**Electric V-tail sailplane with bench stand**

**Who and why**
- Club pilots who want a radio-controlled glider that climbs on its own motor, then soars with the motor stopped.
- It is hand-launched and lands on its belly on short grass.

**Goals and ratings**
- Span 1.4 m.
- Drive rated at 11.1 V and 150 W.
- Control of roll, pitch, yaw and throttle.
- Ready-to-fly mass 750 g at most, with a wing loading of 40 g/dm² at most for slow landings.
- Pull-ups and gusts to 6 g; controllable up to 25 m/s.
- Balances without ballast.

**Must fit**
- The pack our pilots own: three-cell lithium polymer, 60 × 30 × 22 mm, 82 g, XT30 plug.
- Standard radio plugs: three pins at 2.54 mm pitch.
- A car boot: no piece over 950 mm long once the wing is off.

**Use and service**
- The pack changes without tools.
- The wing comes off with one hand tool.
- The stand holds the aircraft belly up on a bench, with every control free to move through its full travel while linkages are set.

**Environment**
- Dry weather and strong sun. The airframe may sit in a parked car at 60 °C.

**Volume and maker**
- 500 a year.
- A small model-aircraft shop with hand assembly. It stocks no balsa, cannot lay up laminated hulls, and has no budget for steel moulds.

## Design

**What 750 g and 6 g ask of the wing**

At 750 g and 40 g/dm² I need at least 18.8 dm² of wing. A 1.4 m span with chord tapering from 179 to 126 mm, then rounded tips, gives 20.7 dm². That is 36 g/dm² even at the mass limit.

At 6 g the wing lifts 0.75 × 6 × 9.81 = 44 N. Each half takes 22 N, acting about 0.32 m out, so the root bends with 7.0 N·m. This load case sizes the spar and whatever joins the panels.

A one-piece wing is lighter, but at 1,400 mm it misses the car-boot limit. I split it at the centre. A 5 mm steel rod on the spar's line joins the halves: 7,000 / 12.3 mm³ = 570 MPa. Hardened to 40 HRC, the steel bears about twice that. A straight carbon rod would be lighter, but the rod must follow 1.8° of dihedral and 3.7° of spar sweep on each side, and carbon can't be bent to that. Steel is bent soft and then hardened. It is bonded into the right panel, and the left one slides on. A 2 mm pin further aft sets the panels to the same incidence.

The rod ends 90 mm out, where spruce caps take over. At 98 mm out the moment is still 5.1 N·m. With 16.6 mm between the caps' centres, each carries about 307 N. The upper cap is 2 mm thick and sees 20 MPa of compression; the lower is 1.5 mm and sees 27 MPa of tension. Spruce is weaker in compression, at about 35 MPa, so the thicker cap goes on top. Inboard, the rod's socket sits in a plywood box between the caps, because there the web must carry up to 150 N of shear. That is 3.2 MPa in its two 1.5 mm sides, a third of what plywood bears.

Without balsa, I use cedar in thin sections: 2 mm ribs and 0.5 mm sheeting. Skinning the open bays too would add about 0.18 m² × 0.5 mm × 0.37 g/cm³ = 33 g. So the sheeting covers only the front quarter and the root, and 0.05 mm polyester film closes the rest. The first three ribs are plywood, for the joiner and the screws. I draw the section from flats and round bends, so that film and veneer unroll into flat blanks.

**A vee that is mostly elevator**

The two tail panels total 4.0 dm², about 530 mm behind the wing's centre of lift. At 30° above level they act in pitch like 4.0 × cos²30° = 3.0 dm², a tail volume of about 0.5. A right-angled vee would leave 2.0 dm² and 0.35, too little unless the tail grows by half. I keep the 120° vee. In yaw it acts like only 4.0 × sin²30° = 1.0 dm², and whether that is enough stays open. Each panel is a 4 mm cedar frame with four diagonals under film. A glass-cloth patch inside the vee takes the pull across the joint.

**Pod, boom and what fits inside**

A formed plastic body could run right back to the tail. But a 13 mm ASA tube with a 1 mm wall, 400 mm long, would bend 71 mm under 5 N at its end (modulus 2.2 GPa). Carbon of the same diameter with a 0.5 mm wall bends about 3 mm. So the body is a short pod on a bought carbon boom tapering from 16 to 10 mm.

The pod is two vacuum-formed ASA halves, 370 mm long with a 1 mm wall. At 500 a year, forming needs only simple moulds. It asks for a split on the centre plane, no undercuts and 2° of draft at the edges. ASA also stands sunlight. Laser-cut plywood formers, tray and rails make a tabbed frame that squares itself on the bench before it goes into the shell. A printed nylon ring holds the boom and bonds to both halves, so the boom doesn't pry at their seam.

The pack lies in the nose, centred 303 mm ahead of the pod's tail, to balance the aircraft. A plywood stop keeps it off the spinning motor. The canopy above it holds by a front tongue and a pair of magnets, so changing the pack needs no tools.

**Driving the propeller and four surfaces**

A 1,200 rpm/V motor gives 0.008 N·m per ampere. A 9 × 5 inch propeller would draw about 17 A from it, so I set the controller's limit to 13 A: 0.10 N·m at about 8,300 rpm, or 87 W at the shaft. Two ball bearings carry the 3 mm shaft. The blades fold for gliding and landing. Air enters through the open spinner and four 6 mm holes in the bulkhead, passes motor and controller, and leaves by two slots in the canopy and through the boom.

At 25 m/s the air's pressure is 383 Pa. With an assumed hinge coefficient of 0.2, an aileron needs 383 × 0.0124 m² × 0.032 m × 0.2 = 0.03 N·m. A 9 g servo stalls at 0.15 N·m. Its 11.2 mm arm against a 14.8 mm horn lever gives about 0.2 N·m at stall and 0.065 held. One central servo with torque rods would save a servo, but 300 mm of 2 mm wire twists 4° under 0.03 N·m. Each aileron gets its own servo in the wing.

A ruddervator needs about 0.013 N·m on the same basis and gets 0.07 held. Servos in the tail would have short linkages, but 18 g at 540 mm behind the balance point needs about 60 g more at the battery. They stand under the wing instead and push 1 mm steel wires through the boom. At stall the force is 0.15 / 0.0086 = 17 N. Glued sleeves leave at most 72 mm of wire free, which buckles at about 37 N.

**Leads, assembly and service**

Aileron leads pass through slots in the ribs before the upper sheeting closes the panel. They leave at the root, run behind fences that keep them from the tail servos' arms, and plug in under the canopy. The XT30 plug is the only isolation. Setting linkages under power leaves the motor live, so the instructions must have the propeller taken off first. There is no fuse, because the same supply feeds the radio; on a fault the controller cuts the motor alone.

Wing panels are built up on their lower sheeting, closed, covered and hinged with tape. The frame and bulkhead go into one pod half and the other half closes them in. The tail is bonded on in a cradle, square to the wing seats. Servos, rods, motor and battery floor then go in through the openings. Two M2 screws free the floor when the motor must come out. Four M3 screws hold the wing.

The stand is two plywood cradle plates and two rails, slotted together and glued. The ruddervators set its height. Their outer corners lie 133.4 mm from the boom's axis, towards the bench, and 25° of upward travel adds 23.5 × sin 25° × cos 30° = 8.6 mm, which makes 142 mm. Plates 105 mm high would hold the axis at 140 mm, and a ruddervator would touch the bench at about 19°. At 110 mm they hold it at 145 mm, which leaves 3 mm free.

**Against the brief**

- Span: met, 1,400 mm.
- Longest piece: met, against 950 mm. The fuselage is 848 mm from spinner to ruddervator tips; the right panel with its rod is 790 mm.
- Mass: to be tested. My budget was 725 g with the stand: 410 airframe, 205 equipment, 110 stand. Cedar and plywood bring the estimate to about 670 g without the stand, 55 g over the 615 g that I allowed for the aircraft but inside 750 g.
- Wing loading: met, 36 g/dm² at the mass limit.
- 6 g: to be tested. Rod, caps and root webs hold on paper; the glue lines need a proof load.
- Roll, pitch, yaw and throttle: all four are there, on five receiver channels; the modest yaw authority is to be tested, and if it falls short the panels must grow or stand steeper.
- 25 m/s: servo torque suffices on paper; flutter is to be tested.
- Drive: missed in flight. The motor is rated at 11.1 V and 150 W, but the current limit holds it to about 125 W with this propeller. Propeller, motor and limit must be matched again, unless the buyer says that the motor's rating is enough.
- Balance: to be tested; estimated at 34% of the mean chord without ballast.
- Pack, plugs and tool-free change: met. The 30 mm wide pack lies on a 31 mm floor, the plugs are XT30 and three-pin at 2.54 mm, and canopy and strap open by hand.
- Wing removal: met, with one 2 mm hex key; the two leads unplug by hand.
- Stand: met as drawn. It holds the aircraft belly up, and a ruddervator at its full 25° upward clears the bench by 3 mm. A misfit of 0.4 mm along the 84 mm cradle would use that up, so the plates must be a few millimetres higher.
- 60 °C and belly landings: to be tested. ASA stays hard at that heat; the epoxy, the film adhesive and the hot-melt on the wing servos are the doubt. Each must be a grade that still holds at 60 °C.
- 500 a year: no steel moulds needed; the assembly hours are not costed, and must be before release.

design.py (build123d, millimetres) builds the pieces and their assembly, and ends with product, the parts list, where each made piece names the folder of its shop programs. Its other words: bodies: what moves as one, the first standing still; joins: how the copies of a body hold; joints: a tree, each at 0 in the pose drawn; loops: pins that close a linkage; cables: drawn only; order: each copy with the way it comes from, and how far; show: about six seconds of the product at work; slack: loose by nature, but captive; flexes: a piece that bends as the hinge; bends: pressed aside as the other moves; carries: the load of its use; yearly: how many are made in a year; spec: the ratings, loads, sizes and flows of such a product; turn: leaves its place by turning; drives: what moves each axis; balances: it walks, flies, swims or balances. Part 1 of 3:

FILE: design.py
"""Electric V-tail sailplane, 1.4 m span, lying on its back on a plywood stand."""

import math
from functools import cache

from build123d import *


# Aircraft sizes are in the flying attitude: x to the right wing, y forward from the pod's tail, z up from the boom's axis.
BOOM_HEIGHT = 145  # above the floor, on the stand; a fully raised ruddervator needs 142
GLUE, TIGHT = 0.125, 0.02  # bond line on each side in a slot, and on a butt
FILM = 0.05  # iron-on polyester covering, and hinge tape
CLOTH = 0.15  # glass cloth, wetted with epoxy
PLY, THIN_PLY = 3, 2

# Wing panel: x from the root, y forward from the straight trailing edge, z up from the flat underside
HALF_SPAN, PANEL = 700, 630  # to the tip, and to the last rib
ROOT_CHORD, END_CHORD = 179, 126
WING_Y, WING_Z, DIHEDRAL = 35, 23, 1.8
TE_RUN, TE_SLOPE = 5, 0.21  # the two surfaces would meet this far behind the blunt trailing edge
SECTION = [  # modified N-10, from below round the nose: % of chord aft, % of chord up, radius
    (16, 0, 250), (8, 0.25, 60), (3.4, 0.8, 11), (-1.2, 3, 2.05), (2.2, 6.3, 11), (6, 8.4, 30),
    (11.5, 10.1, 45), (18.8, 11.1, 50), (30.5, 11.1, 200), (43, 10.5, 250), (56, 44 * TE_SLOPE, 150)]
NOSE, CREST = 3, 7  # rows of the nose and of the highest line
SHEET, SHEET_TO = 0.5, 25.5
SHEET_ROOT, SHEET_SWEEP = 46, 150  # the root sheeting curves into it between these stations
SHEET_SHORT = 1.35  # it stops short of the nose dowel's tangent
LE_D = 4  # nose dowel
SPAR_AT, CAP_WIDE, CAP_NARROW, CAP_PLAY = 23.5, 8, 5.5, 0.2
UPPER_CAP, LOWER_CAP, WEB = 2, 1.5, 1
RIB, TE_NOTCH = 2, 4
RIB_X = [1, 30, 98, 145, 200, 255, 310.5, 372, 414.5, 468, 522, 576, PANEL - RIB / 2]
PLY_RIBS, BOX_RIB, AILERON_RIB, BAY_RIB = 3, 2, 6, 7  # three of plywood; the ribs at the end of the joiner box, beside the aileron, and inboard of the servo
RIB_HOLES = [(13, 0.45), (38, 0.55), (52, 0.55), (65, 0.5)]  # % of chord, share of the depth
LEAD_Y, LEAD_Z, LEAD_SLOT = 66, 6.5, (12, 6.5)  # way of the servo lead, wide enough for a plug in its socket
LEAD_RISE = 1  # beside the servo bay
LEAD_EXIT = (18.5, 120, 10, 4.5)  # in the root's underside: x, y, length, width
LEAD_JOINT = 168  # where the servo's own 250 mm lead meets its extension
TE_WIDE, REAR_SPAR = 22, 3
AILERON_X, AILERON_CHORD, AILERON_END = 312.5, 32, 3.3  # inner end, chord, thickness at the tip
HINGE_GAP, HINGE_BEVEL, HINGE_LAND, TAPE_WIDE = 0.5, 30, 0.3, 14
TIP = [(630, 126.1, 1), (645, 122.5, 0.88), (660, 116, 0.755), (672, 107.5, 0.655), (683, 95.5, 0.565), (692, 80, 0.49), (698, 61, 0.44), (700, 47, 0.42)]  # x, nose, depth
JOINER_D, JOINER_Z, JOINER_HALF = 5, 10, 90  # on the spar's line
BOX_WEB = 1.5  # plywood on both sides of the joiner's socket
SOCKET_D, SOCKET_WALL, SOCKET_FROM, SOCKET_LENGTH = 6, 0.4, 0.6, 91
PIN_D, PIN_Y, PIN_Z, PIN_HALF = 2, 45, 5, 34  # incidence pin
JOINER_BEND, LEAD_IN = 20, 0.5
FRONT_PAD, REAR_PAD = 11, 16  # widths
WING_SCREWS = [(15, 144.5), (7, 33)]  # M3
WELL_D, WELL_BORE, WELL_LAND = 9, 7, 0.5  # leads a wing screw from the skin to its seat
M2_CLEAR, M3_CLEAR, M3_SUNK_HEAD = 2.2, 3.4, 6.72  # the head of ISO 10642
M2_NUT, M3_NUT, WASHER, LOCK_WASHER = 4, 5.5, 0.5, 0.8  # across the flats of ISO 4032 and ISO 10511; thickness of ISO 7089 and DIN 127
NUT_PLATE = (15, 10)
BAY_SERVO = (393, 87)  # underside of its ears, middle of its case
BAY_REAR, BAY_OPENING, ARM_ROOM = 62, (36, 35), (10, 19)
BAY_NOTCH = 5  # for the servo's lead
COVER, COVER_LAP, COVER_SLOT = 0.3, 2.5, (16, 3)  # over the fitted servo
AILERON_ARM, HORN, HORN_DROP = 11.2, 1.5, 7
HORN_TAB = (16, 24)

# Tail panel: x along the panel from the vee, y forward from the hinge, z = 0 on the inner face
TAIL_Y, TAIL_Z, TAIL_RISE, TAIL_SWEEP = -418.5, 13, 30, 3.5
TAIL_THICK, TAIL_LENGTH, TAIL_ROOT = 4, 241, 76
TAIL_TIP = [(200, 37.5), (218, 30), (233, 15.5), (240, -2)]
TAIL_LE, TAIL_TE, DIAGONAL = 9, 7, 3.5  # widths of the frame's members
TRUSS = [27, 79, 116, 142, 186]  # nodes, at the leading edge and the hinge in turn
GUSSET, TIP_BLOCK, TIP_HOLE = (21, 55), (190, 206), (218, 7, 13)
BANDAGE_HALF, BANDAGE_Y, BANDAGE_BEND = 17, (34, 70), 1  # the patch inside the vee
TAIL_FILM_FROM, TAIL_ROUND = {"inner": 0.5, "outer": 4.5}, 1.5  # at the vee, and beside the saddle
RUDDER = [(12, 0), (241.5, 0), (242.5, -23.5), (37, -32.5)]  # along the hinge, behind it
RUDDER_FLAT, RUDDER_TE = 8, 1
TAIL_HORN_AFT, TAIL_LEVER, TAIL_LUG = 5, 13, -1.2
TAIL_HORN_X, TAIL_HORN_TAB = 30, (-14, -10)  # the slit that locates the horn
TAIL_HORN_ARM, TAIL_HORN_LUG = (6, 3), 2.4  # width and thickness; radius
TAIL_HORN_FOOT = [(15.5, -3), (46, -3), (46, -11), (38, -18), (27, -18)]  # glued on the ruddervator's outer face
TAIL_HORN_SOLE = 1  # the foot's thickness
SADDLE_WIDE, SADDLE_FOOT, SADDLE_NOSE, SADDLE_RAKE = 11, 2, 2.5, 8

# Pod and boom
POD = [  # y, belly, height of the widest line, top, half widths there, at the waist and at the shoulder
    (0, -8.8, 0, 8.8, 8.8, 8.15, 6.3), (15, -10.3, 0, 14, 9.9, 9.1, 6.6), (35, -12.5, 0, 25.5, 11.7, 9.7, 8.2),
    (60, -15, 0.5, 33, 14.4, 11.6, 14.5), (90, -18.2, 1, 35, 18, 15.2, 20.6), (130, -22, 2, 35, 22.9, 20.4, 26.2),
    (170, -24.5, 3.5, 35, 26.6, 25.2, 29.2), (205, -25.7, 4.5, 36, 28.4, 28, 27.3), (235, -26, 5, 39, 29, 27.3, 22.5),
    (270, -25, 5, 39.5, 28.2, 26, 20.3), (307, -22.3, 4.5, 36, 25.8, 23.8, 18.4), (338, -18, 4.5, 29.5, 22.2, 20.5, 15.9),
    (359, -13.3, 4.5, 22.5, 17.8, 16.5, 12.7), (370, -11.5, 4.5, 20.5, 16, 14.8, 11.4)]
POD_LENGTH, POD_WALL, POD_DRAFT = POD[-1][0], 1, 2
POD_SEAM = 0.18  # bond line between the halves
SEAM_TAPE, SEAM_THICK, SEAM_Y = 12, 2 * CLOTH, (51, 360)  # laps the belly's seam inside
SEAT_LINE = [(20, 22.9), (35, 22.95), (60, 23.3), (130, 23.65), (190, 23.8), (203, 24.3)]
CANOPY_Y, CANOPY_Z, CANOPY_RISE, CANOPY_GAP = 216.5, 25.6, 2.3, 0.15
CANOPY_LONG = 114.5  # its tip is cut blunt
OUTLET_X, OUTLET_Y, OUTLET_WIDE = 9, (20, 42), 5  # the cooling air leaves in the suction over the canopy's crown
EAR_DEEP, EAR_LEAD, EAR_BEVEL, EAR_SLOPE, EAR_ROOM = 4, 3, 1.5, 30, 3  # the canopy former's lead-in, sideways and lengthwise
BOOM_END, BOOM_IN, BOOM_THIN, BOOM_THICK, BOOM_WALL = -414, 45, 10, 16, 0.5
BOOM_SOCKET_FROM, BOOM_SOCKET_TO, BOOM_SOCKET_TOP = 17, 50, 10.5
BOOM_SOCKET_VENT = (3.6, -3.8, 3.5)  # x, z and diameter of its air holes
TRAY_FORMER_Y, WING_FORMER_Y, NOSE_FORMER_Y, FORMER_RIM = 91, 213, 335, 5  # rear faces
TAB = 10  # the plywood frame is tabbed together
ROD_NOTCH, TRAY_FORMER_VENT = (-12, 2, 8), (-9.5, 17, 7)  # for the left rod: from, to, foot; for the air: z, length, width
SEAT_FROM, SEAT_TO, SEAT_OPENING, SEAT_RIM = BOOM_IN, 192, (76, 171), 4.5
SEAT_ARM = 21  # outboard of this it runs on to the wing former
TRAY_HOLES, UNDER_Z, UNDER_SLOT = (17, 191, 30, 8), -10.5, (26, 10)  # lightening slots: x, y, length, width; the leads' way under the tray
TRAY_FROM, TRAY_Z, LEAD_NOTCH, DOUBLER_RIM = TRAY_FORMER_Y + PLY + TIGHT, 0, (5, 1.2), 3
FENCE_X, FENCE_Y, FENCE_HIGH = 14.8, (142, 170), 22  # keeps a wing's lead from the tail servos' arms
FLOOR_FROM, FLOOR_HALF, FLOOR_NOTCH, FLOOR_SCREW = 262, 15.5, (16, 8), (17, 266)  # it comes out, for the motor to pass
FLOOR_EAR, FLOOR_PRONG = 4, (3.2, 2.5)  # round its screws; width, and depth in the nose former
FLOOR_SCREW_HOLE, FLOOR_NUT_PLATE = 2.4, (12, 8)  # for M2
RAIL_WIDE, RAIL_LUG = 4.5, (12.6, 14)  # the floor's rails; inner edge and length of the lug for the screw
STOP_TOP, STOP_FOOT, STOP_CORNER, STOP_VENT = 21, -13, 5, (21, 4)  # the battery's stop
GUARD, GUARD_WIDE, GUARD_TENON, GUARD_Z, GUARD_TO = 1.5, 12, 8, -10.2, 352  # between the motor's bell and its leads
BATTERY_PAD = (25, 54, 1.5)  # hook and loop
CATCH_Y, CATCH_WIDE, CATCH_LONG, CATCH_DROP, MAGNET_D, MAGNET_H = 6.5, 14, 11, 3, 6, 2
SPINE_DEEP, TONGUE_TO = 4, 343
SLEEVE_D, SLEEVE_FROM, SLEEVE_TO = 2, -365, {"right": 97, "left": 56}  # each ends some 60 mm short of horn and servo
CARRIER, CARRIER_KEY = 1, 9.5  # the lath that carries the sleeves through the boom; half the height of its head
SLEEVE_THROAT = (4, 3)  # where the sleeves' ways leave the carrier's slot in the boom socket
TAIL_SERVO_Y, TAIL_ARM = {"right": 158, "left": 122}, 8.6
ROD_D, ROD_HOLE, ROD_BEND, ROD_STEP, ROD_END = 1, 1.2, 1.5, 2.5, 4  # wire, hooked in by a Z
EYE_SINK = 1.6  # countersunk from both sides to a land of 1.1, an eye passes the Z's bend, which needs 1.17
RAMP_Y, RAMP_BENDS, SPLAY_Y = 21, (120, 200), -378  # where the tail rods start to climb, radii at the top and the foot; where they part
ROD_BEHIND, ROD_AHEAD = 21, 6  # from the stopper to the ramp's top, and to the rod's end
STOPPER_D, STOPPER_HIGH, STOPPER_ROD, STOPPER_PIN, STOPPER_PLAY = 5, 5.2, 1.6, 2, 0.1
MOTOR_PLAY, MOTOR_LEADS, TONGUE_NOTCH = 1.2, 13, (3, 6.5)  # openings in the nose former

# Drive and radio
MOTOR_Y, MOTOR_Z, RIGHT_THRUST, DOWN_THRUST = 365, 4.5, 1, 0.5  # thrust angles
MOTOR_D, MOTOR_LENGTH, MOTOR_BASE, SHAFT_D, SHAFT_OUT = 26, 27, 4, 3, 17
MOTOR_HOLES = [(8, 0), (-8, 0), (0, 9.5), (0, -9.5)]  # M3 cross of 16 and 19 mm
STATOR_D, STATOR_FROM, STATOR_STACK, TUBE_D, BEARING_D, BEARING_W = 20, 8.5, 12, 8.5, 7, 3  # 683 bearings
VENT_D, VENT_R, SHAFT_HOLE = 6, 9, 8
YOKE_AT, YOKE_THICK, YOKE_WIDE, BLADE_PIVOT, BLADE_ROOT = 10.5, 6, 10, 19, 6
PROP_R, PROP_PITCH, FOLDED, FOLD_MOST = 114.5, 127, 15, 72  # 9 x 5 inch
BLADE = [(7, 5, -3.5, 4), (15, 10, -7, 2.8), (30, 12.5, -8.5, 2.2), (48, 12, -8.5, 1.8), (66, 9, -8, 1.4), (82, 3.5, -8, 1), (91, -1.5, -8, 0.8), (PROP_R - BLADE_PIVOT, -5.5, -8, 0.6)]  # from the pivot, both edges, thickness
SPINNER_D, SPINNER_FROM, SPINNER_TO = 30, 6.3, 26
SPINNER_INLET = 13  # its open nose takes in the cooling air
SERVO_LONG, SERVO_WIDE, SERVO_UP, SERVO_DOWN, SERVO_AXIS = 22.8, 12.2, 6.8, 15.9, 6.1  # 9 g servo
SERVO_EARS, SERVO_EAR, SERVO_HOLES, SERVO_COLLAR, SERVO_SPLINE = 32.3, 2.5, 27.8, 4, 4.8
SERVO_MID, ARM_Z, ARM_THICK, SERVO_ROOM = SERVO_AXIS - SERVO_LONG / 2, 14.25, 1.5, 0.5
BATTERY, BATTERY_Y = (30, 60, 22), 303  # balances the aircraft at 34% of the mean chord
ESC, ESC_Y = (24, 42, 7), 292
RECEIVER, RECEIVER_Y = (20, 24, 10), 192
PLUG, PLUG_IN, PLUG_PITCH = (2.4, 14, 7.8), 6, 2.54  # three-pin servo plug
XT30, XT30_Y, XT30_PITCH = (5.2, 10.2, 8), 248, 5  # on its leads behind the battery
LEAD_SOCKET, LEAD_SOCKET_AT = (4, 16, 10), (19, 238)  # under the canopy, where a wing's lead plugs in
BULLET_D, BULLET_LONG, BULLET_AT, BULLET_PITCH, BULLET_SLOPE = 3.6, 13, (324.5, -11), 4.6, 25  # in the motor's leads
CORE_D, PHASE_D, SUPPLY_D = 1.1, 2.3, 2.8  # 26, 18 and 16 AWG
PLUG_PIN, XT30_PIN, CONTACT_GRIP = 0.64, 2, 0.04  # the sprung contacts are so much tighter than their pins
STRAP_Y, STRAP_WIDE, STRAP = 290, 12, 1

# Stand
STAND_HEIGHT, STAND_TOP, STAND_FOOT, STAND_Y = 110, 144, 126, (-14, 226)
STAND_ARCH = [(110, 0), (88, 1.5), (79.5, 8), (71, 4), (44, 7.5), (35, 13.5), (26, 10), (0, 17)]  # x, height
STAND_NOTCH, STAND_NOTCH_ROUND = (39, 13.5, 59), 17  # half widths at the top and at the bottom, depth
STAND_WINDOW = [(56, -22), (34.5, -75), (87.5, -80), (97, -21)]  # from the top edge
STAND_EYE, STAND_OVAL = (122, -24, 12), (115, -62, 19, 34)
RAIL_X, RAIL_LEAN, RAIL_DEEP, RAIL_OVER, RAIL_LAP, RAIL_ARCH = 111, 10.5, 63, 20, 32, 19
RAIL_WINDOW = [(14, -13), (14, -50), (88, -19)]  # from the plate and the top edge
CRADLE = (105, 189)  # where the wing lies in the rails


def sin(angle):
    return math.sin(math.radians(angle))


def cos(angle):
    return math.cos(math.radians(angle))


def tan(angle):
    return math.tan(math.radians(angle))


def plate(outline, thickness):
    """A flat piece, cut from sheet, about its middle plane."""
    with BuildPart() as part:
        extrude(outline, amount=thickness / 2, both=True)
    return part.part


def mirrored(shape, about=Plane.YZ):
    with BuildPart() as part:
        add(mirror(shape, about, mode=Mode.PRIVATE))
    return part.part


def other_side(place, flip="z"):
    """The place on the left for a piece on the right that is symmetric in (or mirrored in) one of its own axes."""
    frame = Plane(place)
    origin, x, z = (Vector(-v.X, v.Y, v.Z) for v in (frame.origin, frame.x_dir, frame.z_dir))
    return Plane(origin, x * (-1 if flip == "x" else 1), z * (-1 if flip == "z" else 1)).location


def spot(place, x=0, y=0, z=0):
    return (place * Pos(x, y, z)).position


def wire_rod(points, radii, d, lead_in=0, bore=0):
    """Round wire or tube through the corner points, with a bend of the given radius at each."""
    points = [Vector(p) for p in points]
    with BuildPart() as rod:
        with BuildLine() as path:
            last = points[0]
            for a, b, c, radius in zip(points, points[1:], points[2:], radii):
                come, go = (b - a).normalized(), (c - b).normalized()
                back = radius * tan(come.get_angle(go) / 2)
                Line(last, b - come * back)
                last = b + go * back
                TangentArc(b - come * back, last, tangent=come)
            Line(last, points[-1])
        with BuildSketch(Plane(points[0], z_dir=points[1] - points[0])):
            Circle(d / 2)
            if bore:
                Circle(bore / 2, mode=Mode.SUBTRACT)
        sweep(path=path.wire())
        if lead_in:
            chamfer(rod.faces().filter_by(GeomType.PLANE).edges(), lead_in)
    return rod.part


def rod_eye():
    """The hole for a rod's Z, along z through the middle of a horn or arm."""
    sink, land = EYE_SINK / 2, (HORN - EYE_SINK + ROD_HOLE) / 2
    half = [(0, HORN / 2 + 0.1), (sink + 0.1, HORN / 2 + 0.1), (ROD_HOLE / 2, land)]
    with BuildPart(mode=Mode.PRIVATE) as eye:
        with BuildSketch(Plane.XZ):
            Polygon(*[(r, -z) for r, z in half], *half[::-1], align=None)
        revolve(axis=Axis.Z)
    return eye.part


# ---------------------------------------------------------------- wing

WING = Pos(0, WING_Y, WING_Z) * Rot(0, -DIHEDRAL, 0)
SKIN = FILM + TIGHT  # depth of the wood under the film's outer face
CORE = SKIN + SHEET
AILERON_BAY = RIB_X[AILERON_RIB] + RIB / 2
HINGE_Y = AILERON_CHORD + HINGE_GAP / 2
SPAR_REAR = AILERON_CHORD + HINGE_GAP


def chord(x):
    return ROOT_CHORD + (END_CHORD - ROOT_CHORD) * x / PANEL + TE_RUN


def station(x, percent):
    return chord(x) * (1 - percent / 100) - TE_RUN


def aft_top(y, depth=0):
    return (y + TE_RUN) * TE_SLOPE - depth * math.hypot(1, TE_SLOPE)


def crest(x):
    return chord(x) * SECTION[CREST][1] / 100


@cache
def wing_bends():
    """The skin is flats and round bends, so that it unrolls: each bend's axis point and way, both normals, and radius."""
    rows = [(100, 0, 0), *SECTION, (100, 0, 0)]
    root, end = ([Vector(x, station(x, aft), chord(x) * up / 100) for aft, up, _ in rows] for x in (0, PANEL))
    normals = [(b - a).cross(c - a).normalized() for a, b, c in zip(root, root[1:], end)]
    return [(a - (m + n) * (row[2] / (1 + m.dot(n))), (b - a).normalized(), m, n, row[2])
            for a, b, m, n, row in zip(root[1:], end[1:], normals, normals[1:], SECTION)]


ALL_BENDS = range(len(SECTION))


def skin_point(k, share, x, depth, lean=0):
    """A point of bend k at station x."""
    centre, way, first, last, radius = wing_bends()[k]
    point = centre + (first * (1 - share) + last * share).normalized() * (radius - depth)
    return point + way * ((x + lean * point.Z - point.X) / (way.X - lean * way.Z))


@cache
def wing_body(depth, rear, over):
    """The panel as a solid, so deep under the skin, from the centre plane to the last rib and so much over."""
    cuts = ((0.01 - over, tan(DIHEDRAL)), (PANEL + over, 0))
    lines = [[Vector(x + lean * depth, rear, depth) for x, lean in cuts]]
    faces = []
    for k, (centre, way, first, last, radius) in enumerate(wing_bends()):
        arc = Edge.make_three_point_arc(*(centre - way * 50 + normal * (radius - depth) for normal in (first, (first + last).normalized(), last)))
        bend = Face.extrude(arc, way * (PANEL + 100))
        for (x, lean), keep in zip(cuts, (Keep.TOP, Keep.BOTTOM)):
            bend = bend.split(Plane((x, 0, 0), z_dir=(1, 0, -lean)), keep)
        faces.append(bend)
        lines += [[skin_point(k, share, x, depth, lean) for x, lean in cuts] for share in (0, 1)]
    lines.append([Vector(x + lean * aft_top(rear, depth), rear, aft_top(rear, depth)) for x, lean in cuts])
    faces += [Face(Wire.make_polygon([*a, *b[::-1]])) for a, b in (*zip(lines[::2], lines[1::2]), (lines[-1], lines[0]))]
    faces += [Face(Wire([face.edges().sort_by(Axis.X)[end] for face in faces])) for end in (0, -1)]
    return Solid(Shell(faces))


def airfoil(x, depth):
    """The section at one station as a face: X forward, Y up."""
    arcs = [[skin_point(k, share, x, depth) for share in (0, 0.5, 1)] for k in ALL_BENDS]
    rear = 0 if depth <= SKIN else 10
    low, high = Vector(x, rear, depth), Vector(x, rear, aft_top(rear, depth))
    edges = [Edge.make_line(arcs[-1][2], high), Edge.make_line(high, low)]
    for before, arc in zip([low, *(a[2] for a in arcs)], arcs):
        edges += [Edge.make_line(before, arc[0]), Edge.make_three_point_arc(*arc)]
    return Plane.YZ.offset(x).to_local_coords(Face(Wire(edges)))


def wing_top(x, y):
    return Plane.XY.to_local_coords(airfoil(x, 0) & Edge.make_line((y, -1), (y, 30))).bounding_box().max.Y


def sheet_edge(x):
    """Where the sheeting ends, toward the trailing edge."""
    if x >= SHEET_SWEEP:
        return station(x, SHEET_TO)
    share = min((SHEET_SWEEP - x) / (SHEET_SWEEP - SHEET_ROOT), 1)
    return TE_WIDE + (station(SHEET_SWEEP, SHEET_TO) - TE_WIDE) * math.sqrt(1 - share ** 2)


def skin(outer, inner, rear):
    """The layer between two depths, with the holes for the screws and the servo's lead."""
    with BuildPart(mode=Mode.PRIVATE) as layer:
        add(wing_body(outer, rear, 0))
        add(wing_body(inner, rear - 1, 1), mode=Mode.SUBTRACT)
        with BuildSketch(Plane.XY.offset(PLY)):
            with Locations(*WING_SCREWS):
                Circle(WELL_BORE / 2)
        extrude(amount=30, mode=Mode.SUBTRACT)
        with BuildSketch(Plane.XY.offset(PLY)):
            with Locations(*WING_SCREWS):
                Circle(M3_CLEAR / 2)
            with Locations(LEAD_EXIT[:2]):
                SlotOverall(*LEAD_EXIT[2:], rotation=90)
        extrude(amount=-30, mode=Mode.SUBTRACT)
    return layer.part


def sheeting(upper):
    centre, way, first, last, _ = wing_bends()[NOSE]
    aft = way.cross(last) if upper else first.cross(way)
    with BuildPart() as sheet:
        add(skin(SKIN, CORE, 10))
        split(bisect_by=Plane(centre + aft * SHEET_SHORT, z_dir=aft))
        add(sheet.solids().sort_by(Axis.Z)[-1 if upper else 0], mode=Mode.REPLACE)
        with BuildSketch(Plane.XY.offset(-1)):  # the open bays
            with Locations((SHEET_SWEEP, TE_WIDE)):
                Ellipse(SHEET_SWEEP - SHEET_ROOT, sheet_edge(SHEET_SWEEP) - TE_WIDE)
            with Locations((SHEET_SWEEP, -100)):
                Rectangle(PANEL, 300, align=Align.MIN, mode=Mode.SUBTRACT)
            Polygon((-5, -100), (PANEL + 5, -100), (PANEL + 5, sheet_edge(PANEL + 5)), (SHEET_SWEEP, sheet_edge(SHEET_SWEEP)), (SHEET_SWEEP, TE_WIDE + 0.1), (-5, TE_WIDE + 0.1), align=None)
        extrude(amount=30, mode=Mode.SUBTRACT)
    return sheet.part


@cache
def make_right_upper_sheeting():
    return sheeting(True)


@cache
def make_right_lower_sheeting():
    return sheeting(False)


def make_left_upper_sheeting():
    return mirrored(make_right_upper_sheeting())


def make_left_lower_sheeting():
    return mirrored(make_right_lower_sheeting())


@cache
def make_right_wing_film():
    """One sheet, from the trailing edge round the nose and back."""
    with BuildPart() as film:
        add(skin(0, FILM, 0))
        with BuildSketch(Plane.XY.offset(-1)):
            with Locations((AILERON_BAY, SPAR_REAR)):
                Rectangle(PANEL, 50, align=(Align.MIN, Align.MAX))
        extrude(amount=30, mode=Mode.SUBTRACT)
        with BuildSketch():
            with Locations(BAY_SERVO):
                RectangleRounded(*BAY_OPENING, 1)
        extrude(amount=1, both=True, mode=Mode.SUBTRACT)
    return film.part


def make_left_wing_film():
    return mirrored(make_right_wing_film())


SPAR_SWEEP = math.degrees(math.atan((station(0, SPAR_AT) - station(PANEL, SPAR_AT)) / PANEL))
SPAR_WAY = (cos(SPAR_SWEEP), -sin(SPAR_SWEEP), 0)  # the panel slides along it onto the joiner
BOX_HALF = SOCKET_D / 2 + TIGHT + BOX_WEB


def cap_half(x):
    return (CAP_WIDE + (CAP_NARROW - CAP_WIDE) * x / PANEL) / 2


def web_lap(x):
    return crest(x) / 2


def rib_place(n):
    return WING * Pos(RIB_X[n] + (TIGHT if n == 0 else 0), 0, 0) * Rot(0, DIHEDRAL if n == 0 else 0, 0) * Plane.YZ.location


@cache
def rib_outline(n):
    inner, outer = RIB_X[n] - RIB / 2, RIB_X[n] + RIB / 2
    lean = 0.04 if n == 0 else 0
    rear = (TE_WIDE - TE_NOTCH if n <= AILERON_RIB else SPAR_REAR + REAR_SPAR) + TIGHT
    edge = min(sheet_edge(inner), sheet_edge(outer)) - 0.1
    spar, skew = station(RIB_X[n], SPAR_AT), station(inner, SPAR_AT) - station(outer, SPAR_AT)
    nose = skin_point(NOSE, 0.5, RIB_X[n], SECTION[NOSE][2])
    with BuildSketch(mode=Mode.PRIVATE) as rib:
        if edge > TE_WIDE:  # full depth behind the sheeting
            add(airfoil(outer, SKIN))
            with Locations((edge, -1)):
                Rectangle(200, 30, align=Align.MIN, mode=Mode.SUBTRACT)
        add(airfoil(outer + lean * 15, CORE + lean))
        with Locations((rear, -1)):
            Rectangle(50, 30, align=(Align.MAX, Align.MIN), mode=Mode.SUBTRACT)
        with Locations((nose.Y, nose.Z)):
            Circle(LE_D / 2 + skew * 0.7, mode=Mode.SUBTRACT)
        notch = 2 * cap_half(inner) + skew + CAP_PLAY
        with Locations((spar, CORE + LOWER_CAP + TIGHT + lean)):
            Rectangle(notch, 5, align=(Align.CENTER, Align.MAX), mode=Mode.SUBTRACT)
        with Locations((spar, crest(outer) - CORE - UPPER_CAP - TIGHT - lean)):
            Rectangle(notch, 5, align=(Align.CENTER, Align.MIN), mode=Mode.SUBTRACT)
        if BOX_RIB <= n < len(RIB_X) - 1:  # half lap with the shear web
            with Locations((spar, 0)):
                Rectangle(WEB + skew + 2 * GLUE, web_lap(RIB_X[n]) + 0.1, align=(Align.CENTER, Align.MIN), mode=Mode.SUBTRACT)
        if n == 0:
            with Locations((spar, JOINER_Z)):
                Circle(SOCKET_D / 2 + GLUE, mode=Mode.SUBTRACT)
        elif n < BOX_RIB:  # the joiner box runs through unbroken
            with Locations((spar, 0)):
                Rectangle(2 * (BOX_HALF + TIGHT) + skew, 60, mode=Mode.SUBTRACT)
        if RIB_X[n] < PIN_HALF:
            with Locations((PIN_Y - RIB_X[n] * tan(SPAR_SWEEP), PIN_Z)):
                Circle(PIN_D / 2 + GLUE, mode=Mode.SUBTRACT)
        if 0 < n <= BAY_RIB:
            with Locations((LEAD_Y, LEAD_Z + (LEAD_RISE if n == BAY_RIB else 0))):
                SlotOverall(*LEAD_SLOT, mode=Mode.SUBTRACT)
        for percent, share in RIB_HOLES if n else []:
            y = station(RIB_X[n], percent)
            deep = wing_top(outer, y)
            free = abs(y - LEAD_Y) > (LEAD_SLOT[0] + deep * share) / 2 + 2 or n > BAY_RIB
            if free and y > rear + 8:
                with Locations((y, deep / 2)):
                    Circle(round(deep * share) / 2, mode=Mode.SUBTRACT)
    return rib.sketch


def make_rib(n):
    return plate(rib_outline(n).faces().sort_by(Axis.X)[0], RIB)


def make_nose_rib():
    """Ahead of the joiner box, in line with rib B."""
    return plate(rib_outline(1).faces().sort_by(Axis.X)[-1], RIB)


def spar_cap(thick):
    with BuildSketch() as cap:
        ends = (0.8, PANEL - 0.05)
        Polygon(*[(x, station(x, SPAR_AT) - cap_half(x)) for x in ends], *[(x, station(x, SPAR_AT) + cap_half(x)) for x in ends[::-1]], align=None)
    return plate(cap.sketch, thick)


def make_upper_spar_cap():
    return spar_cap(UPPER_CAP)


def make_lower_spar_cap():
    return spar_cap(LOWER_CAP)


UPPER_CAP_PLACE = WING * Pos(0, 0, crest(0) - CORE - UPPER_CAP / 2) * Rot(0, math.degrees(math.atan((crest(0) - crest(PANEL)) / PANEL)), 0)
LOWER_CAP_PLACE = WING * Pos(0, 0, CORE + LOWER_CAP / 2)
WEB_PLACE = WING * Pos(0, station(0, SPAR_AT), 0) * Rot(0, 0, -SPAR_SWEEP) * Rot(90, 0, 0)


WEB_FOOT = CORE + LOWER_CAP + 0.01
BOX_SKEW = (BOX_HALF - BOX_WEB / 2) * tan(SPAR_SWEEP)
BOX_WEB_PLACES = [WEB_PLACE * Pos(way * BOX_SKEW, 0, way * (BOX_HALF - BOX_WEB / 2)) for way in (1, -1)]


def web_top(x):
    return crest(x) - CORE - UPPER_CAP - 0.01


def make_shear_web():
    # one comb that half-laps the ribs outboard of the joiner box
    ends = (RIB_X[BOX_RIB] - RIB / 2, PANEL - RIB - 0.1)
    with BuildSketch() as web:
        Polygon(*[(x / cos(SPAR_SWEEP), WEB_FOOT) for x in ends], *[(x / cos(SPAR_SWEEP), web_top(x)) for x in ends[::-1]], align=None)
        for x in RIB_X[BOX_RIB:-1]:
            with Locations((x / cos(SPAR_SWEEP), web_lap(x))):
                Rectangle(RIB + 2 * GLUE, 20, align=(Align.CENTER, Align.MIN), mode=Mode.SUBTRACT)
    return plate(web.sketch, WEB)


def box_side(thick):
    """Between the spar's caps, and from the leaning root rib to the rib at the box's end."""
    short = thick / 2 * tan(SPAR_SWEEP) + TIGHT
    root, end = RIB + TIGHT + short, RIB_X[BOX_RIB] - RIB / 2 - short
    corners = [(root + WEB_FOOT * tan(DIHEDRAL), WEB_FOOT), (end, WEB_FOOT), (end, web_top(end)), (root + web_top(root) * tan(DIHEDRAL), web_top(root + 1))]
    with BuildSketch(mode=Mode.PRIVATE) as side:
        Polygon(*[(x / cos(SPAR_SWEEP), z) for x, z in corners], align=None)
    return side.sketch


def make_joiner_block():
    """Fills the spar above and below the joiner's socket."""
    with BuildSketch() as block:
        add(box_side(SOCKET_D))
        with Locations((SOCKET_FROM + SOCKET_LENGTH + GLUE, JOINER_Z)):
            Rectangle(2 * SOCKET_LENGTH, SOCKET_D + 2 * GLUE, align=(Align.MAX, Align.CENTER), mode=Mode.SUBTRACT)
    return plate(block.sketch, SOCKET_D)


def make_root_web():
    """Two close the joiner box. At 6 g they share 150 N at most, which is 3.2 MPa of shear, a third of what plywood bears."""
    return plate(box_side(BOX_WEB), BOX_WEB)


LE_ROOT, LE_END = (skin_point(NOSE, 0.5, x, SECTION[NOSE][2]) for x in (0.4, PANEL - 0.2))
LE_PLACE = WING * Plane(LE_ROOT, z_dir=LE_END - LE_ROOT).location
LE_LENGTH = round((LE_END - LE_ROOT).length - 0.05, 1)


def make_leading_edge():
    with BuildPart() as dowel:
        Cylinder(LE_D / 2, LE_LENGTH, align=(Align.CENTER, Align.CENTER, Align.MIN))
    return dowel.part


def wedge(rear, front):
    """The section of a bevelled strip between the wing's two skins."""
    return [(rear, SKIN), (front, SKIN), (front, aft_top(front, SKIN)), (rear, aft_top(rear, SKIN))]


def strip(section, start, end):
    with BuildPart() as part:
        with BuildSketch(Plane.YZ.offset(start)):
            Polygon(*section, align=None)
        extrude(amount=end - start)
    return part.part


TE_SECTION, TE_ENDS = wedge(0, TE_WIDE), (0.2, AILERON_BAY)
TE_NOTCH_X, TE_NOTCH_WIDE = [RIB_X[0] + 0.15, *RIB_X[1:AILERON_RIB + 1]], RIB + 2 * GLUE
REAR_SPAR_SECTION, REAR_SPAR_ENDS = wedge(SPAR_REAR, SPAR_REAR + REAR_SPAR), (AILERON_BAY + TIGHT, PANEL - TIGHT)


@cache
def make_right_trailing_edge():
    with BuildPart() as edge:
        add(strip(TE_SECTION, *TE_ENDS))
        with BuildSketch():  # the ribs are let in
            with Locations(*[(x, TE_WIDE) for x in TE_NOTCH_X]):
                SlotCenterToCenter(2 * TE_NOTCH, TE_NOTCH_WIDE, rotation=90)
        extrude(amount=10, mode=Mode.SUBTRACT)
    return edge.part


def make_left_trailing_edge():
    return mirrored(make_right_trailing_edge())


def make_rear_spar():
    return strip(REAR_SPAR_SECTION, *REAR_SPAR_ENDS)


def turned_over(ends):
    """A strip serves on the left too, slid along its own length."""
    return other_side(WING, "x") * Pos(-sum(ends), 0, 0)


def tip_section(x, nose, depth):
    """The last rib's outline, shortened and thinned, from the hinge forward; its hump flattens as it shortens."""
    marks = [(k, skin_point(k, share, PANEL, 0)) for k in ALL_BENDS for share in ((0, 0.5, 1) if k == NOSE else (0, 1) if k in (0, 2, 4, len(SECTION) - 1) else (0.5,))]
    stretch, hinge = (nose - SPAR_REAR) / (max(p.Y for _, p in marks) - SPAR_REAR), aft_top(SPAR_REAR)
    points = [Vector(x, SPAR_REAR + (p.Y - SPAR_REAR) * stretch, p.Z * depth * (stretch + (1 - stretch) * hinge / (p.Z if k > CREST else crest(PANEL)))) for k, p in marks]
    low, high = Vector(x, SPAR_REAR, 0), Vector(x, SPAR_REAR, hinge * depth)
    run = [0]
    for (_, a), (_, b) in zip(marks, marks[1:]):
        run.append(run[-1] + (b - a).length)
    ways = [Vector(0, stretch, 0), Vector(0, -1, -TE_SLOPE * depth) * (stretch / math.hypot(1, TE_SLOPE))]
    curve = Edge.make_spline(points, ways, parameters=run, scale=False)
    return Face(Wire([Edge.make_line(low, points[0]), curve, Edge.make_line(points[-1], high), Edge.make_line(high, low)]))


@cache
def make_right_wing_tip():
    with BuildPart() as tip:
        loft([tip_section(*row) for row in TIP])
    return tip.part


def make_left_wing_tip():
    return mirrored(make_right_wing_tip())


def make_joiner_socket():
    with BuildPart() as tube:
        with BuildSketch():
            Circle(SOCKET_D / 2)
            Circle(SOCKET_D / 2 - SOCKET_WALL, mode=Mode.SUBTRACT)
        extrude(amount=SOCKET_LENGTH)
    return tube.part


SOCKET_PLACE = WING * Plane((0, station(0, SPAR_AT), JOINER_Z), z_dir=SPAR_WAY).location * Pos(0, 0, SOCKET_FROM)


def dihedral_path(half):
    """Bent once, to the dihedral and the spar's sweep."""
    x, y, z = spot(Rot(0, -DIHEDRAL, 0), *SPAR_WAY) * half
    return [(-x, y, z), (0, 0, 0), (x, y, z)]


def across_root(y, z):
    return Pos(0, WING_Y + y - z * tan(DIHEDRAL) * tan(SPAR_SWEEP), WING_Z + z / cos(DIHEDRAL))


def make_wing_joiner():
    return wire_rod(dihedral_path(JOINER_HALF), [JOINER_BEND], JOINER_D, LEAD_IN)


def make_incidence_pin():
    return wire_rod(dihedral_path(PIN_HALF), [JOINER_BEND], PIN_D, LEAD_IN)


def screw_pad(rear_edge, wide, screw):
    ends = (RIB + 0.15, RIB_X[1] - RIB / 2 - TIGHT)
    with BuildSketch() as pad:
        Polygon(*[(x, rear_edge(x)) for x in ends], *[(x, rear_edge(x) + wide) for x in ends[::-1]], align=None)
        with Locations(screw):
            Circle(M3_CLEAR / 2, mode=Mode.SUBTRACT)
    return plate(pad.sketch, PLY)


def make_front_screw_pad():
    return screw_pad(lambda x: station(x, SPAR_AT) + BOX_HALF + 2 * TIGHT, FRONT_PAD, WING_SCREWS[0])


def make_rear_screw_pad():
    return screw_pad(lambda x: TE_WIDE + TIGHT, REAR_PAD, WING_SCREWS[1])


PAD_TOP = CORE + TIGHT + PLY
PAD_PLACE = WING * Pos(0, 0, PAD_TOP - PLY / 2)
SCREW_HEAD_Z = PAD_TOP + WELL_LAND + (M3_SUNK_HEAD - M3_CLEAR) / 2


def screw_well(x, y):
    """It stands on the pad and ends under the sheeting; its cone, for ISO 10642, steers the screw's tip into the hole."""
    rear, middle, front = (wing_top(x + WELL_D / 2, y + way * WELL_D / 2) - CORE - TIGHT - PAD_TOP for way in (-1, 0, 1))
    with BuildPart() as well:
        with BuildSketch(Plane.XZ):
            Polygon((M3_CLEAR / 2, 0), (WELL_D / 2, 0), (WELL_D / 2, middle + 2), (WELL_BORE / 2, middle + 2), (WELL_BORE / 2, WELL_LAND + (WELL_BORE - M3_CLEAR) / 2), (M3_CLEAR / 2, WELL_LAND), align=None)
        revolve(axis=Axis.Z)
        split(bisect_by=Plane((0, 0, (rear + front) / 2), z_dir=(0, rear - front, WELL_D)), keep=Keep.BOTTOM)
    return well.part


def make_front_screw_well():
    return screw_well(*WING_SCREWS[0])


def make_rear_screw_well():
    return screw_well(*WING_SCREWS[1])


WING_SERVO = WING * Plane((BAY_SERVO[0], BAY_SERVO[1] + SERVO_MID, SKIN + SERVO_WIDE / 2), x_dir=(0, -1, 0), z_dir=(1, 0, 0)).location
WING_ARM = WING_SERVO * Rot(0, 0, 90)
LINK_X, ARM_Y = BAY_SERVO[0] + ARM_Z, BAY_SERVO[1] + SERVO_MID


def make_servo_frame():
    """Its window takes the side of a 9 g servo, with the ears and the lead."""
    ends = (RIB_X[BAY_RIB] + RIB / 2 + TIGHT, RIB_X[BAY_RIB + 1] - RIB / 2 - TIGHT)
    with BuildSketch() as frame:
        Polygon(*[(x, BAY_REAR) for x in ends], *[(x, station(x, SPAR_AT) - cap_half(x) - GLUE) for x in ends[::-1]], align=None)
        with Locations((BAY_SERVO[0] + (SERVO_UP - SERVO_DOWN) / 2, BAY_SERVO[1])):
            Rectangle(SERVO_UP + SERVO_DOWN + 2 * GLUE, SERVO_LONG + 2 * GLUE, mode=Mode.SUBTRACT)
        with Locations((BAY_SERVO[0] + SERVO_EAR / 2, BAY_SERVO[1])):
            Rectangle(SERVO_EAR + SERVO_ROOM, SERVO_EARS + SERVO_ROOM, mode=Mode.SUBTRACT)
        with Locations((BAY_SERVO[0] + SERVO_UP, ARM_Y + 1.5)):
            Rectangle(*ARM_ROOM, align=(Align.MIN, Align.CENTER), mode=Mode.SUBTRACT)
        with Locations((BAY_SERVO[0] + SERVO_LEAD[2], BAY_SERVO[1] - SERVO_LONG / 2)):
            RectangleRounded(BAY_NOTCH, 2 * BAY_NOTCH, 1, mode=Mode.SUBTRACT)
    return plate(frame.sketch, PLY)


def make_servo_cover():
    with BuildSketch() as cover:
        with Locations(BAY_SERVO):
            RectangleRounded(*(v + 2 * COVER_LAP for v in BAY_OPENING), 3)
        with Locations((LINK_X, ARM_Y)):
            SlotOverall(*COVER_SLOT, rotation=90, mode=Mode.SUBTRACT)
    return plate(cover.sketch, COVER)


AILERON_SECTION = [(0, 0), (AILERON_CHORD - aft_top(AILERON_CHORD) * tan(HINGE_BEVEL), 0), (AILERON_CHORD, aft_top(AILERON_CHORD) - HINGE_LAND), (AILERON_CHORD, aft_top(AILERON_CHORD)), (0, aft_top(0))]


@cache
def make_right_aileron():
    high = aft_top(AILERON_CHORD)
    with BuildPart() as aileron:
        add(strip(AILERON_SECTION, AILERON_X, HALF_SPAN))
        with BuildSketch(Plane.XZ):  # thinned toward the tip
            Polygon((PANEL, high), (HALF_SPAN, AILERON_END), (HALF_SPAN, high + 1), (PANEL, high + 1), align=None)
        extrude(amount=50, both=True, mode=Mode.SUBTRACT)
        with BuildSketch():
            with Locations((LINK_X, (HORN_TAB[0] + HORN_TAB[1]) / 2)):
                SlotCenterToCenter(HORN_TAB[1] - HORN_TAB[0], HORN + 2 * GLUE, rotation=90)
        extrude(amount=high, mode=Mode.SUBTRACT)
    return aileron.part


def make_left_aileron():
    return mirrored(make_right_aileron())


def make_aileron_horn():
    rear, front = HORN_TAB
    with BuildPart() as horn:
        with BuildSketch():
            Polygon((rear - 2, 0), (HINGE_Y - 1.2, -HORN_DROP - 2.2), (HINGE_Y + 1.9, -HORN_DROP + 1.6), (front + 2, 0), (front, 0), (front, aft_top(front, 0.1)), (rear, aft_top(rear, 0.1)), (rear, 0), align=None)
            with Locations((HINGE_Y, -HORN_DROP)):
                Circle(2.5)
        extrude(amount=HORN / 2, both=True)
        with Locations((HINGE_Y, -HORN_DROP)):
            add(rod_eye(), mode=Mode.SUBTRACT)
    return horn.part


def make_aileron_tape():
    with BuildSketch() as tape:
        Rectangle(PANEL - AILERON_X - 1, TAPE_WIDE)
    return plate(tape.sketch, FILM)


AILERON_HINGE = WING * Pos((AILERON_X + PANEL) / 2, HINGE_Y, aft_top(HINGE_Y)) * Rot(math.degrees(math.atan(TE_SLOPE)), 0, 0) * Pos(0, 0, FILM / 2)
ARM_EYE, HORN_EYE = Vector(LINK_X, ARM_Y, SKIN + SERVO_WIDE / 2 - AILERON_ARM), Vector(LINK_X, HINGE_Y, -HORN_DROP)
AILERON_ROD_PLACE = WING * Plane(ARM_EYE, x_dir=HORN_EYE - ARM_EYE, z_dir=(HORN_EYE - ARM_EYE).cross(Vector(1, 0, 0))).location
EYE_TO_EYE = (HORN_EYE - ARM_EYE).length
AILERON_ROD = [(-ROD_END, -ROD_STEP, 0), (0, -ROD_STEP, 0), (0, ROD_STEP, 0), (EYE_TO_EYE, ROD_STEP, 0), (EYE_TO_EYE, -ROD_STEP, 0), (EYE_TO_EYE + ROD_END, -ROD_STEP, 0)]


def make_aileron_rod():
    return wire_rod(AILERON_ROD, [ROD_BEND] * 4, ROD_D)


# ---------------------------------------------------------------- tail

TAIL = Pos(0, TAIL_Y, TAIL_Z) * Rot(0, -TAIL_RISE, 0)
TAIL_HINGE = TAIL * Rot(0, 0, -TAIL_SWEEP)
TAIL_UNDER = TAIL_Z - TAIL_THICK / cos(TAIL_RISE)  # where the two outer faces meet


def tail_hinge_y(x, inset=0):
    return -x * tan(TAIL_SWEEP) + HINGE_GAP / 2 + inset


def tail_nose_y(x, inset=0):
    return TAIL_ROOT + (TAIL_TIP[0][1] - TAIL_ROOT) * x / TAIL_TIP[0][0] - inset


def tail_nose():
    """Leading edge and tip, from beyond the root round to the hinge."""
    with BuildLine(mode=Mode.PRIVATE) as nose:
        edge = Line((-5, tail_nose_y(-5)), TAIL_TIP[0])
        Spline(*TAIL_TIP, (TAIL_LENGTH, tail_hinge_y(TAIL_LENGTH)), tangents=[edge % 1, (0, -1)])
    return nose.wire()


def tail_outline():
    with BuildSketch(mode=Mode.PRIVATE) as outline:
        with BuildLine():
            add(tail_nose())
            Polyline((TAIL_LENGTH, tail_hinge_y(TAIL_LENGTH)), (-5, tail_hinge_y(-5)), (-5, tail_nose_y(-5)))
        make_face()
    return outline.sketch


def tail_window(inset=0):
    with BuildSketch(mode=Mode.PRIVATE) as window:
        Polygon((GUSSET[1], tail_hinge_y(GUSSET[1], TAIL_TE)), (TIP_BLOCK[1], tail_hinge_y(TIP_BLOCK[1], TAIL_TE)), (TIP_BLOCK[0], tail_nose_y(TIP_BLOCK[0], TAIL_LE)), (GUSSET[0], tail_nose_y(GUSSET[0], TAIL_LE)), align=None)
        if inset:
            offset(amount=-inset, kind=Kind.INTERSECTION)
    return window.sketch


@cache
def make_right_tail_frame():
    with BuildPart() as frame:
        extrude(tail_outline(), amount=TAIL_THICK, dir=(0, 0, -1))
        fillet([e for e in frame.edges() if e.length > TAIL_THICK * 2 and e.center().X > 0 and e.center().Y > tail_hinge_y(e.center().X, 1)], TAIL_ROUND)
        split(bisect_by=Plane((TIGHT, 0, 0), z_dir=(cos(TAIL_RISE), 0, -sin(TAIL_RISE))))
        with BuildSketch():
            add(tail_window())
            with Locations(TIP_HOLE[:2]):
                Circle(TIP_HOLE[2] / 2)
        extrude(amount=-TAIL_THICK, mode=Mode.SUBTRACT)
    return frame.part


def make_left_tail_frame():
    return mirrored(make_right_tail_frame())


def make_diagonal(n):
    """Each ends beside its neighbour, on the frame's inner edge."""
    front, rear = (TRUSS[n], TRUSS[n + 1]) if n % 2 == 0 else (TRUSS[n + 1], TRUSS[n])
    shift = (DIAGONAL - 0.5) * (1 if n % 2 == 0 else -1)
    a, b = Vector(front + shift, tail_nose_y(front + shift, TAIL_LE)), Vector(rear - shift, tail_hinge_y(rear - shift, TAIL_TE))
    with BuildSketch() as stick:
        with Locations((a + b) / 2):
            Rectangle((b - a).length + 20, DIAGONAL, rotation=math.degrees(math.atan2((b - a).Y, (b - a).X)))
        add(tail_window(0.03), mode=Mode.INTERSECT)
    return plate(stick.sketch, TAIL_THICK)


TAIL_NOSE_SWEEP = math.degrees(math.atan((TAIL_ROOT - TAIL_TIP[0][1]) / TAIL_TIP[0][0]))
TAIL_NOSE = Pos(0, TAIL_ROOT, 0) * Rot(0, 0, -TAIL_NOSE_SWEEP) * Pos(0, -TAIL_ROUND, 0)  # x along the line where the rounding starts
TAIL_WRAP = (TAIL_FILM_FROM["outer"] + 0.5, TAIL_TIP[0][0])

def tail_film_outline(face):
    with BuildSketch(mode=Mode.PRIVATE) as film:
        add(tail_outline())
        offset(amount=-TAIL_ROUND)
        with Locations((TAIL_FILM_FROM[face], 0)):
            Rectangle(20, 200, align=(Align.MAX, Align.CENTER), mode=Mode.SUBTRACT)
        if face == "inner":  # clear of the bandage
            with Locations((BANDAGE_HALF + GLUE, sum(BANDAGE_Y) / 2)):
                Rectangle(40, BANDAGE_Y[1] - BANDAGE_Y[0] + 2 * GLUE, align=(Align.MAX, Align.CENTER), mode=Mode.SUBTRACT)
    return film.sketch


@cache
def make_right_tail_film():
    """One sheet covers both faces and the leading edge between them."""
    with BuildPart() as film:
        with BuildSketch(Plane(TAIL_NOSE * Plane.YZ.offset(-20).location)):
            with Locations((TAIL_ROUND - TAIL_ROOT, -TAIL_THICK / 2)):
                RectangleRounded(2 * (TAIL_ROOT + FILM), TAIL_THICK + 2 * FILM, TAIL_ROUND + FILM)
                RectangleRounded(2 * TAIL_ROOT, TAIL_THICK, TAIL_ROUND, mode=Mode.SUBTRACT)
        extrude(amount=TAIL_LENGTH + 50)
        for face, way in (("inner", 1), ("outer", -1)):
            with BuildSketch(Plane.XY.offset(-TAIL_THICK / 2)):
                Rectangle(3 * TAIL_LENGTH, 3 * TAIL_LENGTH)
                add(tail_film_outline(face), mode=Mode.SUBTRACT)
                with Locations(TAIL_NOSE * Pos(TAIL_WRAP[0], -0.5)):
                    Rectangle(TAIL_WRAP[1] - TAIL_WRAP[0], TAIL_THICK, align=Align.MIN, mode=Mode.SUBTRACT)
            extrude(amount=way * TAIL_THICK, mode=Mode.SUBTRACT)
    return film.part


def make_left_tail_film():
    return mirrored(make_right_tail_film())


def make_tail_bandage():
    """Laid on the bare wood, it takes the pull across the mitre."""
    with BuildPart() as bandage:
        with BuildSketch(Plane.XZ.offset(-BANDAGE_Y[0])):
            for lift, mode in ((0, Mode.ADD), (CLOTH, Mode.SUBTRACT)):
                with BuildLine():
                    x, z = BANDAGE_HALF * cos(TAIL_RISE) - lift * sin(TAIL_RISE), BANDAGE_HALF * sin(TAIL_RISE) + lift * cos(TAIL_RISE)
                    FilletPolyline((-x, z), (0, lift / cos(TAIL_RISE)), (x, z), radius=BANDAGE_BEND + CLOTH - lift)
                    Polyline((x, z), (x - sin(TAIL_RISE), z + cos(TAIL_RISE)), (sin(TAIL_RISE) - x, z + cos(TAIL_RISE)), (-x, z))
                make_face(mode=mode)
        extrude(amount=BANDAGE_Y[0] - BANDAGE_Y[1])
    return bandage.part


RUDDER_BACK, RUDDER_FRONT = RUDDER[-1][1], -HINGE_GAP / 2
RUDDER_SECTION = [(RUDDER_FRONT, 0), (RUDDER_BACK, 0), (RUDDER_BACK, -RUDDER_TE), (-RUDDER_FLAT, -TAIL_THICK),
                  (RUDDER_FRONT - (TAIL_THICK - HINGE_LAND) * tan(HINGE_BEVEL), -TAIL_THICK), (RUDDER_FRONT, -HINGE_LAND)]


@cache
def make_right_ruddervator():
    with BuildPart() as rudder:
        add(strip(RUDDER_SECTION, 0, TAIL_LENGTH + 5))
        with BuildSketch():
            Polygon(*RUDDER[::-1], align=None)
            with Locations((TAIL_HORN_X, sum(TAIL_HORN_TAB) / 2)):
                SlotCenterToCenter(TAIL_HORN_TAB[1] - TAIL_HORN_TAB[0], HORN + 2 * GLUE, rotation=90, mode=Mode.SUBTRACT)
        extrude(amount=10, both=True, mode=Mode.INTERSECT)
    return rudder.part


def make_left_ruddervator():
    return mirrored(make_right_ruddervator())


def make_tail_tape():
    with BuildSketch() as tape:
        Polygon((RUDDER[0][0] + 6, -TAPE_WIDE / 2), (TAIL_LENGTH - 3, -TAPE_WIDE / 2), (TAIL_LENGTH - 3, TAPE_WIDE / 2), (RUDDER[0][0] + 6, TAPE_WIDE / 2), align=None)
    return plate(tape.sketch, FILM)


@cache
def make_right_tail_horn():
    """It reaches in to the boom's open end. Its foot spreads the servo's stall force over the wood at 0.5 MPa at most; the tab only locates it."""
    wide, thick = TAIL_HORN_ARM
    inner, outer, eye, face = TAIL_LUG - HORN / 2, TAIL_LUG + HORN / 2, -TAIL_LEVER, -TAIL_THICK
    heel, knee = TAIL_HORN_FOOT[0][0], eye + TAIL_HORN_LUG + 0.3  # the rod's Z swings under the knee
    under = [(0, face), (-RUDDER_FLAT, face), (RUDDER_BACK, -RUDDER_TE)]
    with BuildPart() as horn:
        add(strip([*under, *((y, z - TAIL_HORN_SOLE) for y, z in under[::-1])], 0, TAIL_LENGTH))
        with BuildSketch():
            Polygon(*TAIL_HORN_FOOT[::-1], align=None)
        extrude(amount=10, both=True, mode=Mode.INTERSECT)
        with BuildSketch(Plane.XZ.offset(RUDDER_FLAT + 0.5)):
            Polygon((inner, knee), (outer + 3, knee), (heel + 2, face - thick - 0.5), (TAIL_HORN_X + 8, face - TAIL_HORN_SOLE), (heel + 2, face - 0.2), (heel - 3, face - 0.2), (outer + 1.5, knee + thick), (inner, knee + 0.8), align=None)
        extrude(amount=-wide)
        with BuildSketch(Plane.YZ.offset(inner)):
            with Locations((-TAIL_HORN_AFT, eye)):
                Circle(TAIL_HORN_LUG)
            Polygon((-TAIL_HORN_AFT - TAIL_HORN_LUG, eye), (-TAIL_HORN_AFT + TAIL_HORN_LUG, eye), (wide - RUDDER_FLAT - 0.5, knee), (-RUDDER_FLAT - 0.5, knee), align=None)
        extrude(amount=HORN)
        with Locations((TAIL_HORN_X, sum(TAIL_HORN_TAB) / 2, face)):
            Box(HORN, TAIL_HORN_TAB[1] - TAIL_HORN_TAB[0], TAIL_THICK - 0.1, align=(Align.CENTER, Align.CENTER, Align.MIN))
        with Locations(Plane((TAIL_LUG, -TAIL_HORN_AFT, eye), z_dir=(1, 0, 0))):
            add(rod_eye(), mode=Mode.SUBTRACT)
    return horn.part


def make_left_tail_horn():
    return mirrored(make_right_tail_horn())


def boom_r(y):
    return (BOOM_THIN + (BOOM_THICK - BOOM_THIN) * (y - BOOM_END) / (BOOM_IN - BOOM_END)) / 2


def boom_cone(grow):
    with BuildPart(mode=Mode.PRIVATE) as cone:
        with BuildSketch():
            Polygon((0, BOOM_END), (boom_r(BOOM_END) + grow, BOOM_END), (boom_r(BOOM_IN) + grow, BOOM_IN), (0, BOOM_IN), align=None)
        revolve(axis=Axis.Y)
    return cone.part


def make_boom():
    with BuildPart() as boom:
        add(boom_cone(0))
        add(boom_cone(-BOOM_WALL), mode=Mode.SUBTRACT)
    return boom.part


def make_tail_saddle():
    top = TAIL_UNDER + SADDLE_WIDE / 2 * tan(TAIL_RISE)
    nose = TAIL_Y + TAIL_ROOT + SADDLE_NOSE
    with BuildPart() as saddle:
        for z, ahead, wide in ((SADDLE_FOOT, SADDLE_RAKE + 4, SADDLE_WIDE + 1), (6.5, SADDLE_RAKE / 2, SADDLE_WIDE), (top, 0, SADDLE_WIDE)):
            with BuildSketch(Plane.XY.offset(z)):
                with BuildLine():
                    Polyline((-wide / 2, nose + ahead - 9), (-wide / 2, BOOM_END), (wide / 2, BOOM_END), (wide / 2, nose + ahead - 9))
                    EllipticalCenterArc((0, nose + ahead - 9), wide / 2, 9, start_angle=0, arc_size=180)
                make_face()
        loft()
        with BuildSketch(Plane.XZ):  # the vee
            Polygon((0, TAIL_UNDER - GLUE), (20, TAIL_UNDER - GLUE + 20 * tan(TAIL_RISE)), (-20, TAIL_UNDER - GLUE + 20 * tan(TAIL_RISE)), align=None)
        extrude(amount=-BOOM_END + 1, mode=Mode.SUBTRACT)
        add(boom_cone(GLUE), mode=Mode.SUBTRACT)
    return saddle.part


TAIL_EYE = spot(TAIL_HINGE, TAIL_LUG, -TAIL_HORN_AFT, FILM - TAIL_LEVER)
TAIL_AXIS = Plane(TAIL_HINGE).x_dir
ROD_REAR = TAIL_EYE - TAIL_AXIS * ROD_STEP  # the first corner of the Z
STOPPER_Z = ARM_Z + ARM_THICK / 2 + STOPPER_PLAY


SLEEVE_X = (CARRIER + SLEEVE_D) / 2 + TIGHT
HAND = {"right": 1, "left": -1}


def tail_rod_path(side):
    """From the servo to the horn. Its bends are so gentle that the front end springs through the sleeve from the tail."""
    y, z = TAIL_SERVO_Y[side], TRAY_Z + STOPPER_Z + STOPPER_ROD
    outer = TAIL_EYE + TAIL_AXIS * ROD_STEP
    points = [(TAIL_ARM, y + ROD_AHEAD, z), (TAIL_ARM, y - ROD_BEHIND, z), (SLEEVE_X, RAMP_Y, 0), (SLEEVE_X, SPLAY_Y, 0), tuple(ROD_REAR), tuple(outer), (outer.X, outer.Y - ROD_END, outer.Z)]
    return [(x * HAND[side], y, z) for x, y, z in points]


TAIL_ROD_BENDS = [*RAMP_BENDS, RAMP_BENDS[1], ROD_BEND, ROD_BEND]


def make_right_tail_rod():
    return wire_rod(tail_rod_path("right"), TAIL_ROD_BENDS, ROD_D)


def make_left_tail_rod():
    return wire_rod(tail_rod_path("left"), TAIL_ROD_BENDS, ROD_D)


def on_ramp(side, y):
    top, foot = (Vector(point) for point in tail_rod_path(side)[1:3])
    return foot + (top - foot) * ((y - foot.Y) / (top.Y - foot.Y))


def rod_sleeve(side):
    """The longest stretch of wire that it leaves free, 72 mm at full throw, buckles at 37 N; the servo stalls at 17."""
    foot = on_ramp(side, RAMP_Y)
    return wire_rod([(foot.X, SLEEVE_FROM, foot.Z), foot, on_ramp(side, SLEEVE_TO[side])], RAMP_BENDS[1:], SLEEVE_D, bore=ROD_HOLE)


def make_right_rod_sleeve():
    return rod_sleeve("right")


def make_left_rod_sleeve():
    return rod_sleeve("left")


def make_sleeve_carrier():
    """Both sleeves are glued along it on the bench. It wedges in the boom's taper, and its head is keyed in the boom's socket."""
    upper = [(y, boom_r(y) - BOOM_WALL - 0.05) for y in (SLEEVE_FROM, BOOM_IN + TIGHT)] + [(BOOM_IN + TIGHT, CARRIER_KEY), (BOOM_SOCKET_TO, CARRIER_KEY)]
    with BuildSketch() as carrier:
        Polygon(*[(y, -z) for y, z in upper], *upper[::-1], align=None)
    return plate(carrier.sketch, CARRIER)


# ---------------------------------------------------------------- pod

def pod_row(y):
    """The sizes at any station, on smooth curves through the rows."""
    k = min(max(sum(row[0] <= y for row in POD) - 1, 0), len(POD) - 2)

    def slope(i, column):
        rates = [((b[column] - a[column]) / (b[0] - a[0]), b[0] - a[0]) for a, b in zip(POD[max(i - 1, 0):i + 1], POD[max(i - 1, 0) + 1:i + 2])]
        return sum(rate / step for rate, step in rates) / sum(1 / step for _, step in rates)

    a, b = POD[k], POD[k + 1]
    h = b[0] - a[0]
    t = (y - a[0]) / h
    return [(1 + 2 * t) * (1 - t) ** 2 * a[c] + t * (1 - t) ** 2 * h * slope(k, c) + t * t * (3 - 2 * t) * b[c] + t * t * (t - 1) * h * slope(k + 1, c) for c in range(1, 7)]


POD_MARKS = [0, 30, 60, 90, 112.3, 134.4, 156.4, 180]  # of the points round a half section, as angles from the belly


def pod_spline(points):
    lean = tan(POD_DRAFT)
    ways = [Vector(1, 0, lean) * ((points[1] - points[0]).length / POD_MARKS[1]), Vector(-1, 0, -lean) * ((points[-1] - points[-2]).length / (180 - POD_MARKS[-2]))]
    return Edge.make_spline(points, ways, parameters=POD_MARKS, scale=False)
